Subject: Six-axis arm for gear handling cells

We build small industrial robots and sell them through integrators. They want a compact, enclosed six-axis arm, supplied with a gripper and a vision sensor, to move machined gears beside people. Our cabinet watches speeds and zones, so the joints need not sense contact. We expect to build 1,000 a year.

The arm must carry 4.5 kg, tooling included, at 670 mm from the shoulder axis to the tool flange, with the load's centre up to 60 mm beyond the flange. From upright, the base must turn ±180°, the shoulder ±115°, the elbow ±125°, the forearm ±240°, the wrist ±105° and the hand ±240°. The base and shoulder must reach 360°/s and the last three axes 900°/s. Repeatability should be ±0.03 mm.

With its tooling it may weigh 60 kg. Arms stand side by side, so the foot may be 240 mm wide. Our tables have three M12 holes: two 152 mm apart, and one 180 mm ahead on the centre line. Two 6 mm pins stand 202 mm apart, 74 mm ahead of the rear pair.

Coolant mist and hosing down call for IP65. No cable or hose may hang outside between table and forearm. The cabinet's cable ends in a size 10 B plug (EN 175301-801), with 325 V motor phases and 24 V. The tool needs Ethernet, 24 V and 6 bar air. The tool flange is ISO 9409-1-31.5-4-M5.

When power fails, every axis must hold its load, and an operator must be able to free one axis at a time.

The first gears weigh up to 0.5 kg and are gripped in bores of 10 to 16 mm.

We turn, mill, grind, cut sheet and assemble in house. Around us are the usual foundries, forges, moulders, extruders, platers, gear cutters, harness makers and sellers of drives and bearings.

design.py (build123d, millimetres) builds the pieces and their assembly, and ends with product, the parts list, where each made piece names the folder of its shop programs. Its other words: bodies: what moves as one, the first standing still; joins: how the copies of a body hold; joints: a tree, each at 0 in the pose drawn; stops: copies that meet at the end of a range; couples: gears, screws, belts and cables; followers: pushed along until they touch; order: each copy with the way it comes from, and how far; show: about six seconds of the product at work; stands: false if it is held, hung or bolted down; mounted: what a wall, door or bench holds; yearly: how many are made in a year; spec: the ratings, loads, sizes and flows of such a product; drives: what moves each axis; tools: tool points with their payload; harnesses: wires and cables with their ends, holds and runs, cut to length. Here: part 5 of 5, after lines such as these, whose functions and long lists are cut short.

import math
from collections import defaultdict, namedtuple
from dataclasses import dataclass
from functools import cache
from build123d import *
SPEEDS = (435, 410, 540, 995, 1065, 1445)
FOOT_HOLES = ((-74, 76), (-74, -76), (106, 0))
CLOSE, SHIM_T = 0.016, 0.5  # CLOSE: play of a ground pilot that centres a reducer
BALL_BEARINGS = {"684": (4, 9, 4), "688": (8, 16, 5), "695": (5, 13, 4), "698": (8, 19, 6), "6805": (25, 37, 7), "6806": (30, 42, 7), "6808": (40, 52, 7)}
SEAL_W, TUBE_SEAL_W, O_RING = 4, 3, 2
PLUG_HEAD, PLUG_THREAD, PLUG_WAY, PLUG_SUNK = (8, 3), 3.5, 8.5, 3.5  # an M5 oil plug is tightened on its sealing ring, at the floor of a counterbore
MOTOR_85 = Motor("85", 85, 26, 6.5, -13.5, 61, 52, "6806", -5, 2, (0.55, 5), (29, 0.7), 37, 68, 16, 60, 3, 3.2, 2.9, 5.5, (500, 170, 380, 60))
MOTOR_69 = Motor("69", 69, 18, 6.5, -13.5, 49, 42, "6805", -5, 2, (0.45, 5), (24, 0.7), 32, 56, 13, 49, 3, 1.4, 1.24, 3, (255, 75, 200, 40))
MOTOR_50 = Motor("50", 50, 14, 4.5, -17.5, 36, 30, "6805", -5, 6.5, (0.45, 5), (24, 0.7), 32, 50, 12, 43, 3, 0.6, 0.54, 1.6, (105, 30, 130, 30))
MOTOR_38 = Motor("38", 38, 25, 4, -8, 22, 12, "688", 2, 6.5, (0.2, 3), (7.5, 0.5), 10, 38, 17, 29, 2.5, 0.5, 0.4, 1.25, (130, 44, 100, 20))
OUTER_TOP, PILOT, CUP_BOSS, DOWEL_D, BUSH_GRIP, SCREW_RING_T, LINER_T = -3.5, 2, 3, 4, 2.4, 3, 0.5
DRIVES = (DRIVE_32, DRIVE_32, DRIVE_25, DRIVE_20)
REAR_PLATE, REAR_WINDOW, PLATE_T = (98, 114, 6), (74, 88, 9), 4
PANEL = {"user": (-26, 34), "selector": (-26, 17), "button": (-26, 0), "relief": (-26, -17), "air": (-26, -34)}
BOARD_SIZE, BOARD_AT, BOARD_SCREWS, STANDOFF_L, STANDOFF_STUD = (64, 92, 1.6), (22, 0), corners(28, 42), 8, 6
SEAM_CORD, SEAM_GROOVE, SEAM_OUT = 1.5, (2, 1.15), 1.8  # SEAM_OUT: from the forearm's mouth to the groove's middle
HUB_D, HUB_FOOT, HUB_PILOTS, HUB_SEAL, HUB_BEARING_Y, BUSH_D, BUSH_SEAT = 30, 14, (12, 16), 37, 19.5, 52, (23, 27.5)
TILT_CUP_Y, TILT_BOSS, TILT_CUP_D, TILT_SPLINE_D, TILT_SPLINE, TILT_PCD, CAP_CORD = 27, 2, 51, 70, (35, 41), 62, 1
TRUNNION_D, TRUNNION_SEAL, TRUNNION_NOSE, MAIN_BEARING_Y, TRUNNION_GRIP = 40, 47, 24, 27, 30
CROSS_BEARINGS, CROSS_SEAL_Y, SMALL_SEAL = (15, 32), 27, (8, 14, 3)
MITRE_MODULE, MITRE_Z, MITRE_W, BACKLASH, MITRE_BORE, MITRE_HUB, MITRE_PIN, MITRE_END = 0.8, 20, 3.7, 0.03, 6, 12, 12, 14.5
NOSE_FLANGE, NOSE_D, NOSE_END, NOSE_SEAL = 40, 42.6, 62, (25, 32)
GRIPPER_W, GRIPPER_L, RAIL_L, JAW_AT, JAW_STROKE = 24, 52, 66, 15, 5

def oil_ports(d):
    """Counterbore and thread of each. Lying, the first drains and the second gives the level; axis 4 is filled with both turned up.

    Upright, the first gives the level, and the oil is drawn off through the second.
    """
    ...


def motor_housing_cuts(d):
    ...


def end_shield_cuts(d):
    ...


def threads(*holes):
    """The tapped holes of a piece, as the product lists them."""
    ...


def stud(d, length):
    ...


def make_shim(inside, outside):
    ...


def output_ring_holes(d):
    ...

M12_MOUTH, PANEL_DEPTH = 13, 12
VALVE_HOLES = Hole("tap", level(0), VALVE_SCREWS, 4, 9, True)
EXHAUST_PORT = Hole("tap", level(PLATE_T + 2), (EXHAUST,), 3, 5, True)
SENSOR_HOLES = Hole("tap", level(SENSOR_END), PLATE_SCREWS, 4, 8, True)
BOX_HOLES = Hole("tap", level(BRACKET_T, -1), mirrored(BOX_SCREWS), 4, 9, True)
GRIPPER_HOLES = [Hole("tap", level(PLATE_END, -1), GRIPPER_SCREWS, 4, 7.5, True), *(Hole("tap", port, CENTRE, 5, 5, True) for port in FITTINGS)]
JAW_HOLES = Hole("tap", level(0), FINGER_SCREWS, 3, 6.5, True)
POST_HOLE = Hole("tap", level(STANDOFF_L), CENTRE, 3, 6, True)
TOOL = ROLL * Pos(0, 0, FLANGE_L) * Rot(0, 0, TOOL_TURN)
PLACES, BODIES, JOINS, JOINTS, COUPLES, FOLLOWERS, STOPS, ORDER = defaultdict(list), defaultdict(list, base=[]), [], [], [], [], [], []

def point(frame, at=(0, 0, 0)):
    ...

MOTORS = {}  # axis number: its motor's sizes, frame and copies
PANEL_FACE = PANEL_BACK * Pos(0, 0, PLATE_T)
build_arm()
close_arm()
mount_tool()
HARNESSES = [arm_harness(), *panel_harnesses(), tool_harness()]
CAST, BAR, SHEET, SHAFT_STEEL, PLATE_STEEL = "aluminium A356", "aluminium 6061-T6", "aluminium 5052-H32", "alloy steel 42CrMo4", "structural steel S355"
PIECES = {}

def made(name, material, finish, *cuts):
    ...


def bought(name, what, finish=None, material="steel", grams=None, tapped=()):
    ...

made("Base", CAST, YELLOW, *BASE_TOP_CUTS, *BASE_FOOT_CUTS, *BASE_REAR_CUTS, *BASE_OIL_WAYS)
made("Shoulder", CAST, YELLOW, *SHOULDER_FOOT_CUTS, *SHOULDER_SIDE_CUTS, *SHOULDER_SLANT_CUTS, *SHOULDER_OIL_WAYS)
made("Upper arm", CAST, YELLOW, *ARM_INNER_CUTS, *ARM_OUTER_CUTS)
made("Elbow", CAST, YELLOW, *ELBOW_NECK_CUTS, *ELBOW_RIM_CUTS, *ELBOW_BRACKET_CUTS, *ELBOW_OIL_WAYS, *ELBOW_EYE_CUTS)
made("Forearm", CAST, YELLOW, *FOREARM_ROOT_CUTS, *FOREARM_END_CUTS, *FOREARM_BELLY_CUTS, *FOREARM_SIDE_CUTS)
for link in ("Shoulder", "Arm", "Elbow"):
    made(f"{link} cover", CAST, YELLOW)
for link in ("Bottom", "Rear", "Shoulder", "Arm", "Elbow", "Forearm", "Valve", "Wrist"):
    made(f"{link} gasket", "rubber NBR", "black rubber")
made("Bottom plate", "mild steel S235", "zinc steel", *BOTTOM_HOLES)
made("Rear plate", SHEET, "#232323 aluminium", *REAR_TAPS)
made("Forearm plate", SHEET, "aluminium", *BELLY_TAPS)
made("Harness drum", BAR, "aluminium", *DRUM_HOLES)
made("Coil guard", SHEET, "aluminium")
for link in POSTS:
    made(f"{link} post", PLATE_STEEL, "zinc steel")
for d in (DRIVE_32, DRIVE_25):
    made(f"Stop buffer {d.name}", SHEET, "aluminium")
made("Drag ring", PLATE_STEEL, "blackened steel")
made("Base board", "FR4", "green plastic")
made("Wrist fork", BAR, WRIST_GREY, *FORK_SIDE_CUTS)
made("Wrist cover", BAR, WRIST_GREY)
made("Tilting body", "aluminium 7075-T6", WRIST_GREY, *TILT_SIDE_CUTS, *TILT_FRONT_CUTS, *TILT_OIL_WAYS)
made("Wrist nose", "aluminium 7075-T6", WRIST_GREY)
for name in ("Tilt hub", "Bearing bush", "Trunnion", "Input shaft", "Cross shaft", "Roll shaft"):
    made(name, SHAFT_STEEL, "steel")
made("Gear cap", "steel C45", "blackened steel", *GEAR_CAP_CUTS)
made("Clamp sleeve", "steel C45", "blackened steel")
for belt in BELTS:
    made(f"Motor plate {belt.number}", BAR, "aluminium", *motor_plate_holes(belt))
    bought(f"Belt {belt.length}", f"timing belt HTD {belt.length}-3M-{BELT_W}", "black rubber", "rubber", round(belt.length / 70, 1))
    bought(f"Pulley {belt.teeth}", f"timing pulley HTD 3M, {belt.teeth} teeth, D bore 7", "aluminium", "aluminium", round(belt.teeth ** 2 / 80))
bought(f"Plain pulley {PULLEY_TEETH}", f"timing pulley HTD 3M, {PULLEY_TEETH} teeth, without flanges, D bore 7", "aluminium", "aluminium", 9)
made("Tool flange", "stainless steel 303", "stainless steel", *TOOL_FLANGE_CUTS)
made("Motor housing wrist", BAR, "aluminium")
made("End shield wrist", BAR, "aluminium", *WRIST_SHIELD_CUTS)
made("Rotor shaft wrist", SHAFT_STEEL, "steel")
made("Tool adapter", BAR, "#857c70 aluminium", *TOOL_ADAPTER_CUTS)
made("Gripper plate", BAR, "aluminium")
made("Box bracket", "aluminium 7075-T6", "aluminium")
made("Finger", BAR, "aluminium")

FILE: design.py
# Gear sets, output bearings, brakes, encoders, and joint and tube seals are catalogue types with bores and holes to order
for d in DRIVES[1:]:
    made(f"Gear housing {d.name}", SHAFT_STEEL, "nickel", *oil_ports(d))
    made(f"Motor housing {d.name}", "steel C45", "blackened steel", *motor_housing_cuts(d))
    made(f"End shield {d.name}", "steel C45", "blackened steel", *end_shield_cuts(d))
    made(f"Rotor shaft {d.name}", SHAFT_STEEL, "steel")
    made(f"Cable tube {d.name}", "case-hardening steel 16MnCr5", "blackened steel")
    made(f"Screw ring {d.name}", PLATE_STEEL, "blackened steel")
    bearing, gear_set = f"crossed roller bearing {d.tube_d} x {d.bearing_d}, sealed, with mounting holes", f"strain wave reducer set, {d.gear}"
    bought(f"Bearing ring {d.name}", bearing, "steel", grams=round(0.55 * d.grams[0]))
    bought(f"Output ring {d.name}", bearing, "steel", grams=round(0.45 * d.grams[0]), tapped=threads(*output_ring_holes(d)))
    for part, share in (("Circular spline", 0.5), ("Flexspline", 0.15), ("Wave generator", 0.35)):
        bought(f"{part} {d.name}", gear_set, "steel", grams=round(share * d.grams[1]))
    bought(f"Joint seal {d.name}", f"radial shaft seal {d.flange_d} x {d.seal_d} x {d.seal_w} with dust lip, greased between the lips", "black rubber", "rubber FKM", d.seal_d // 6)
    bought(f"Tube seal {d.name}", f"radial shaft seal {d.tube_d} x {d.motor.journal} x {TUBE_SEAL_W}", "black rubber", "rubber FKM", 2)
    bought(f"Tube bush {d.tube_d}", f"push-on end bush for {d.tube_d} mm tube", "white plastic", "PTFE", 1)
    bought(f"Tube liner {d.name}", f"PTFE sleeving {d.tube_bore} x {LINER_T}, cut to length", "white plastic", "PTFE", round(d.tube_bore ** 2 / 40))
    bought(f"O-ring {d.name}", f"ORING {d.spline_d - 3.5}x{O_RING}")
for name, gear_set, grams in (("tilt", "flat cup type 20-50", 130), ("roll", "high-torque cup type 14-50", 90)):
    for part, share in (("Circular spline", 0.5), ("Flexspline", 0.15), ("Wave generator", 0.35)):
        bought(f"{part} {name}", f"strain wave reducer set, {gear_set}", "steel", grams=round(share * grams))
for ring in ("outer", "inner"):
    bought(f"Bearing 2008 {ring} ring", "crossed roller bearing 20 x 36 x 8, preloaded", "steel", grams=20)
bought("O-ring wrist", f"O-ring 101 x {SEAM_CORD}, laid in the forearm's groove", "black rubber", "rubber NBR", 0.7)
bought("Sealing washer", "bonded sealing washer for M3, stainless steel and NBR", "stainless steel", "stainless steel", 0.1)
bought("O-ring cap", f"ORING {TILT_SPLINE_D - 1.75 * CAP_CORD}x{CAP_CORD}")
for m in (MOTOR_85, MOTOR_69, MOTOR_50, MOTOR_38):
    kit = f"frameless servo motor {m.stator_d} x {m.stack}, 325 V bus, {m.torque} N m at {m.amps} A"
    brake, encoder = f"spring-applied holding brake {m.brake_d} mm, 24 V 7 W, {m.brake_torque} N m", f"absolute multi-turn kit encoder {m.brake_d} mm, 5 V, RS-485"
    bought(f"Stator {m.name}", kit, "copper", grams=m.grams[0])
    bought(f"Rotor {m.name}", kit, "steel", grams=m.grams[1])
    bought(f"Brake {m.name}", brake, "zinc steel", grams=round(0.85 * m.grams[2]))
    bought(f"Brake disc {m.name}", brake, "blackened steel", grams=round(0.15 * m.grams[2]))
    bought(f"Encoder {m.name}", encoder, "aluminium", "aluminium", round(0.7 * m.grams[3]))
    bought(f"Encoder ring {m.name}", encoder, "steel", grams=round(0.3 * m.grams[3]))
    bought(f"Wave washer {m.bearing_d}", f"bearing preload wave washer for a {m.bearing_d} mm bore", "steel", "spring steel", round(m.bearing_d * m.wave[0] / 21, 2))
    bought(f"Retaining ring {m.journal}", f"single-turn retaining ring, a clip for a {m.journal} mm shaft", "steel", "spring steel", round(m.journal ** 2 / 900, 2))
    PIECES[f"Wave washer {m.bearing_d}"]["flexible"] = PIECES[f"Retaining ring {m.journal}"]["flexible"] = True
for shaft, bore, width in ((HUB_D, HUB_SEAL, SEAL_W), (*NOSE_SEAL, SEAL_W), (TRUNNION_D, TRUNNION_SEAL, SEAL_W), SMALL_SEAL):
    bought(f"Shaft seal {shaft}", f"radial shaft seal {shaft} x {bore} x {width}", "black rubber", "rubber FKM", bore // 10)
for number, (bore, _, _) in BALL_BEARINGS.items():
    for ring in ("outer", "inner"):
        if bore >= 30:
            bought(f"Bearing {number} {ring} ring", f"thin-section ball bearing 61{number[1:]} C3", "steel", grams=round(0.4 * bore))
        else:
            bought(f"Bearing {number} {ring} ring", f"BEARING {number}")
for name in PLACES:
    kind, _, size = name.rpartition(" ")
    if standard := {"Screw": "ISO4762", "Button screw": "ISO7380", "Dowel": "ISO2338", "Pin": "ISO2338", "Washer": "ISO7089", "Set screw": "ISO4026"}.get(kind):
        bought(name, f"{standard} {size}")
    elif kind == "Shim":
        bought(name, f"shim pack {size}, built up to about {SHIM_T} at assembly", "steel", grams=round(make_shim(*map(float, size.split("x"))).volume * 0.0078, 2))
bought("Foot screw", "head and grip length of the M12 cap screws that hold the robot to its table", "blackened steel", grams=33)
for size in (3, 4):
    bought(f"Earth stud M{size}", f"ISO4762 M{size}x6")
    bought(f"Earth lock washer M{size}", f"serrated lock washer DIN 6798 A for M{size}", "zinc steel", grams=round(size ** 2 / 100, 2))
bought("Oil plug", "screw plug M5 with collar, hexagon socket and captive sealing ring", "nickel", "steel", 1.4, stud(5, PLUG_THREAD))
bought("Casting plug", "ISO4026 M10x8")
bought("Eye plug", "ISO4026 M8x8")
bought("Mitre gear", f"mitre gear, module {MITRE_MODULE}, {MITRE_Z} teeth, hardened and ground", "steel", grams=7)
bought("Coiled pin 2x12", "coiled spring pin ISO 8750 2 x 12, for a hole of 2 H12", "blackened steel", "spring steel", 0.2)
PIECES["Coiled pin 2x12"]["flexible"] = True
bought("Rating plate", "self-adhesive rating plate 45 x 82", "aluminium", "aluminium", 5)
bought("Board post", "hexagon spacer M3 x 8, male and female", "brass", "brass", 1.5, stud(3, STANDOFF_STUD) + threads(POST_HOLE))
INLET = "power inlet from the cabinet: heavy-duty connector size 10 B, bulkhead housing and hood, two 12-way crimp modules 400 V 10 A, one 25-way module 50 V 4 A"
bought("Main socket", INLET, "black paint", "aluminium", 330)
bought("Main plug", INLET, "#8f918c paint", "aluminium", 190)
bought("User socket", "M12 panel socket, A-coded, 8 pins, spring terminals", "nickel", "brass", 14, stud(12, PLATE_T + 2))
bought("Data socket", "M12 panel socket, D-coded, shielded, spring terminals for 4 pins and the shell", "nickel", "brass", 14, stud(12, PLATE_T + 2))
bought("Tool socket", "M12 panel socket, A-coded, 4 pins, spring terminals", "nickel", "brass", 14, stud(12, PLATE_T + 2))
bought("Relief valve", "enclosure relief vent M12 x 1, bore 8, opens at 15 mbar, IP 67", "black plastic", "PA6", 3, stud(12, PLATE_T + 2))
bought("Brake selector", "sealed rotary selector, off and 6 ways, 24 V 0.5 A", "black plastic", "brass", 15, stud(12, PLATE_T + 2))
bought("Brake button", "sealed push button 12 mm, 24 V 2 A", "stainless steel", "stainless steel", 10, stud(12, PLATE_T + 2))
bought("Air inlet", "push-in bulkhead union for 4 mm hose", "nickel", "brass", 12, stud(12, PLATE_T + 2))
bought("Valve block", "manifold with two 5/2 solenoid valves, 24 V 1 W, 1.5 to 7 bar", "aluminium", "aluminium", 75, threads(VALVE_HOLES, EXHAUST_PORT))
bought("Silencer", "sintered exhaust silencer M3", "brass", "brass", 1, stud(3, 3))
bought("Blanking plug", "blanking plug for a 4 mm push-in fitting", "black plastic", "PA6", 0.3)

bought("Tie saddle", "screw-on cable tie saddle", "black plastic", "PA6", 1)
bought("Collision guard", "collision guard ring 58 mm, spring-loaded", "#55524e aluminium", "aluminium", 160, threads(SENSOR_HOLES))
bought("Sensor box", "vision sensor, 24 V 4 W, M12 sockets D-coded for Ethernet and A-coded for supply", "#3a3a3e paint", "aluminium", 120, threads(BOX_HOLES))
bought("Sensor box cap", "vision sensor, 24 V 4 W, M12 sockets D-coded for Ethernet and A-coded for supply", "aluminium", "aluminium", 50)
# The short pin fingers are the user's, for light gears: at 140 N they hold 0.7 kg by friction with a safety of 3
bought("Gripper", "parallel gripper with pneumatic cylinder, 5 mm a jaw, 140 N at 6 bar", "#8a7a4e aluminium", "aluminium", 150, threads(*GRIPPER_HOLES))
bought("Jaw", "parallel gripper with pneumatic cylinder, 5 mm a jaw, 140 N at 6 bar", "steel", "steel", 14, threads(JAW_HOLES))
bought("Elbow fitting", "push-in swivel elbow M5 for 4 mm hose", "#3f6fb5 plastic", "brass", 6, stud(5, 4))

WRIST_TORQUES = ((13, 30), (8, 16))  # rated and peak; 0.4 N m through 50:1 and 35:1 at 70 % gives 14 and 9.8
TORQUES = (*((d.rated, d.peak) for d in DRIVES), *WRIST_TORQUES)


def move(seconds, *angles, grip=0):
    return {"move": {**{f"axis {k}": a for k, a in enumerate(angles, 1)}, "grip 1": grip, "grip 2": grip}, "seconds": seconds}


product = {
    "name": "Enclosed six-axis robot arm, 4.5 kg, with gripper",
    "yearly": 1000,
    "pieces": PIECES,
    "bodies": dict(BODIES),
    "joins": JOINS,
    "joints": sorted(JOINTS, key=lambda joint: not joint["name"].startswith("axis")),
    "stops": [*STOPS, *({"joint": f"grip {k}", "at": at, "between": [f"Jaw-{k}", "Gripper-1"]} for k in (1, 2) for at in (0, JAW_STROKE))],
    "couples": COUPLES,
    "followers": FOLLOWERS,
    "drives": [*({"joint": f"axis {k}", "by": [MOTORS[k]["stator"], MOTORS[k]["rotor"]], "rated": rated, "peak": peak, "speed": speed, "brake": True, **({"with": "axis 5"} if k == 6 else {})}
                 for k, ((rated, peak), speed) in enumerate(zip(TORQUES, SPEEDS), 1)),
               *({"joint": f"grip {k}", "by": ["Gripper-1", f"Jaw-{k}"], "rated": 70, "peak": 80, "speed": 200} for k in (1, 2))],
    "tools": [{"on": "Tool flange-1", "at": point(TOOL), "payload_kg": 4.5}],
    "harnesses": HARNESSES,
    "order": ORDER,
    "show": [move(0.9, 12, 12, -22, -15, 80, -30), move(0.3, 12, 12, -22, -15, 80, -30, grip=JAW_STROKE), move(0.9, -20, -35, -40, 75, 95, -90, grip=JAW_STROKE),
             move(1.1, -95, 5, -15, -15, 80, -120, grip=JAW_STROKE), move(0.6, -95, 16, -20, -15, 74, -60, grip=JAW_STROKE), move(0.3, -95, 16, -20, -15, 74, -60),
             move(1, -45, -45, -55, -60, 135, 20), move(1, 0, 0, 0, 0, 0, 0)],
    "stands": False,
    "mounted": ["Base-1", *(f"Foot screw-{k + 1}" for k in range(len(FOOT_HOLES)))],
    "spec": {"grams": 53000, "ip": 65, "mates": [["Tool flange-1", "PCD 31.5"]],
             # The air goes on from the inlet through the hoses of the harnesses, the first valve and the gripper to the silencer
             "flows": [{"of": "air", "bar": 6, "in": point(PANEL_FACE, (*PANEL["air"], 11)), "out": point(PANEL_FACE, (*PANEL["air"], 1 - PANEL_DEPTH)), "bore": 2.5}]},
}
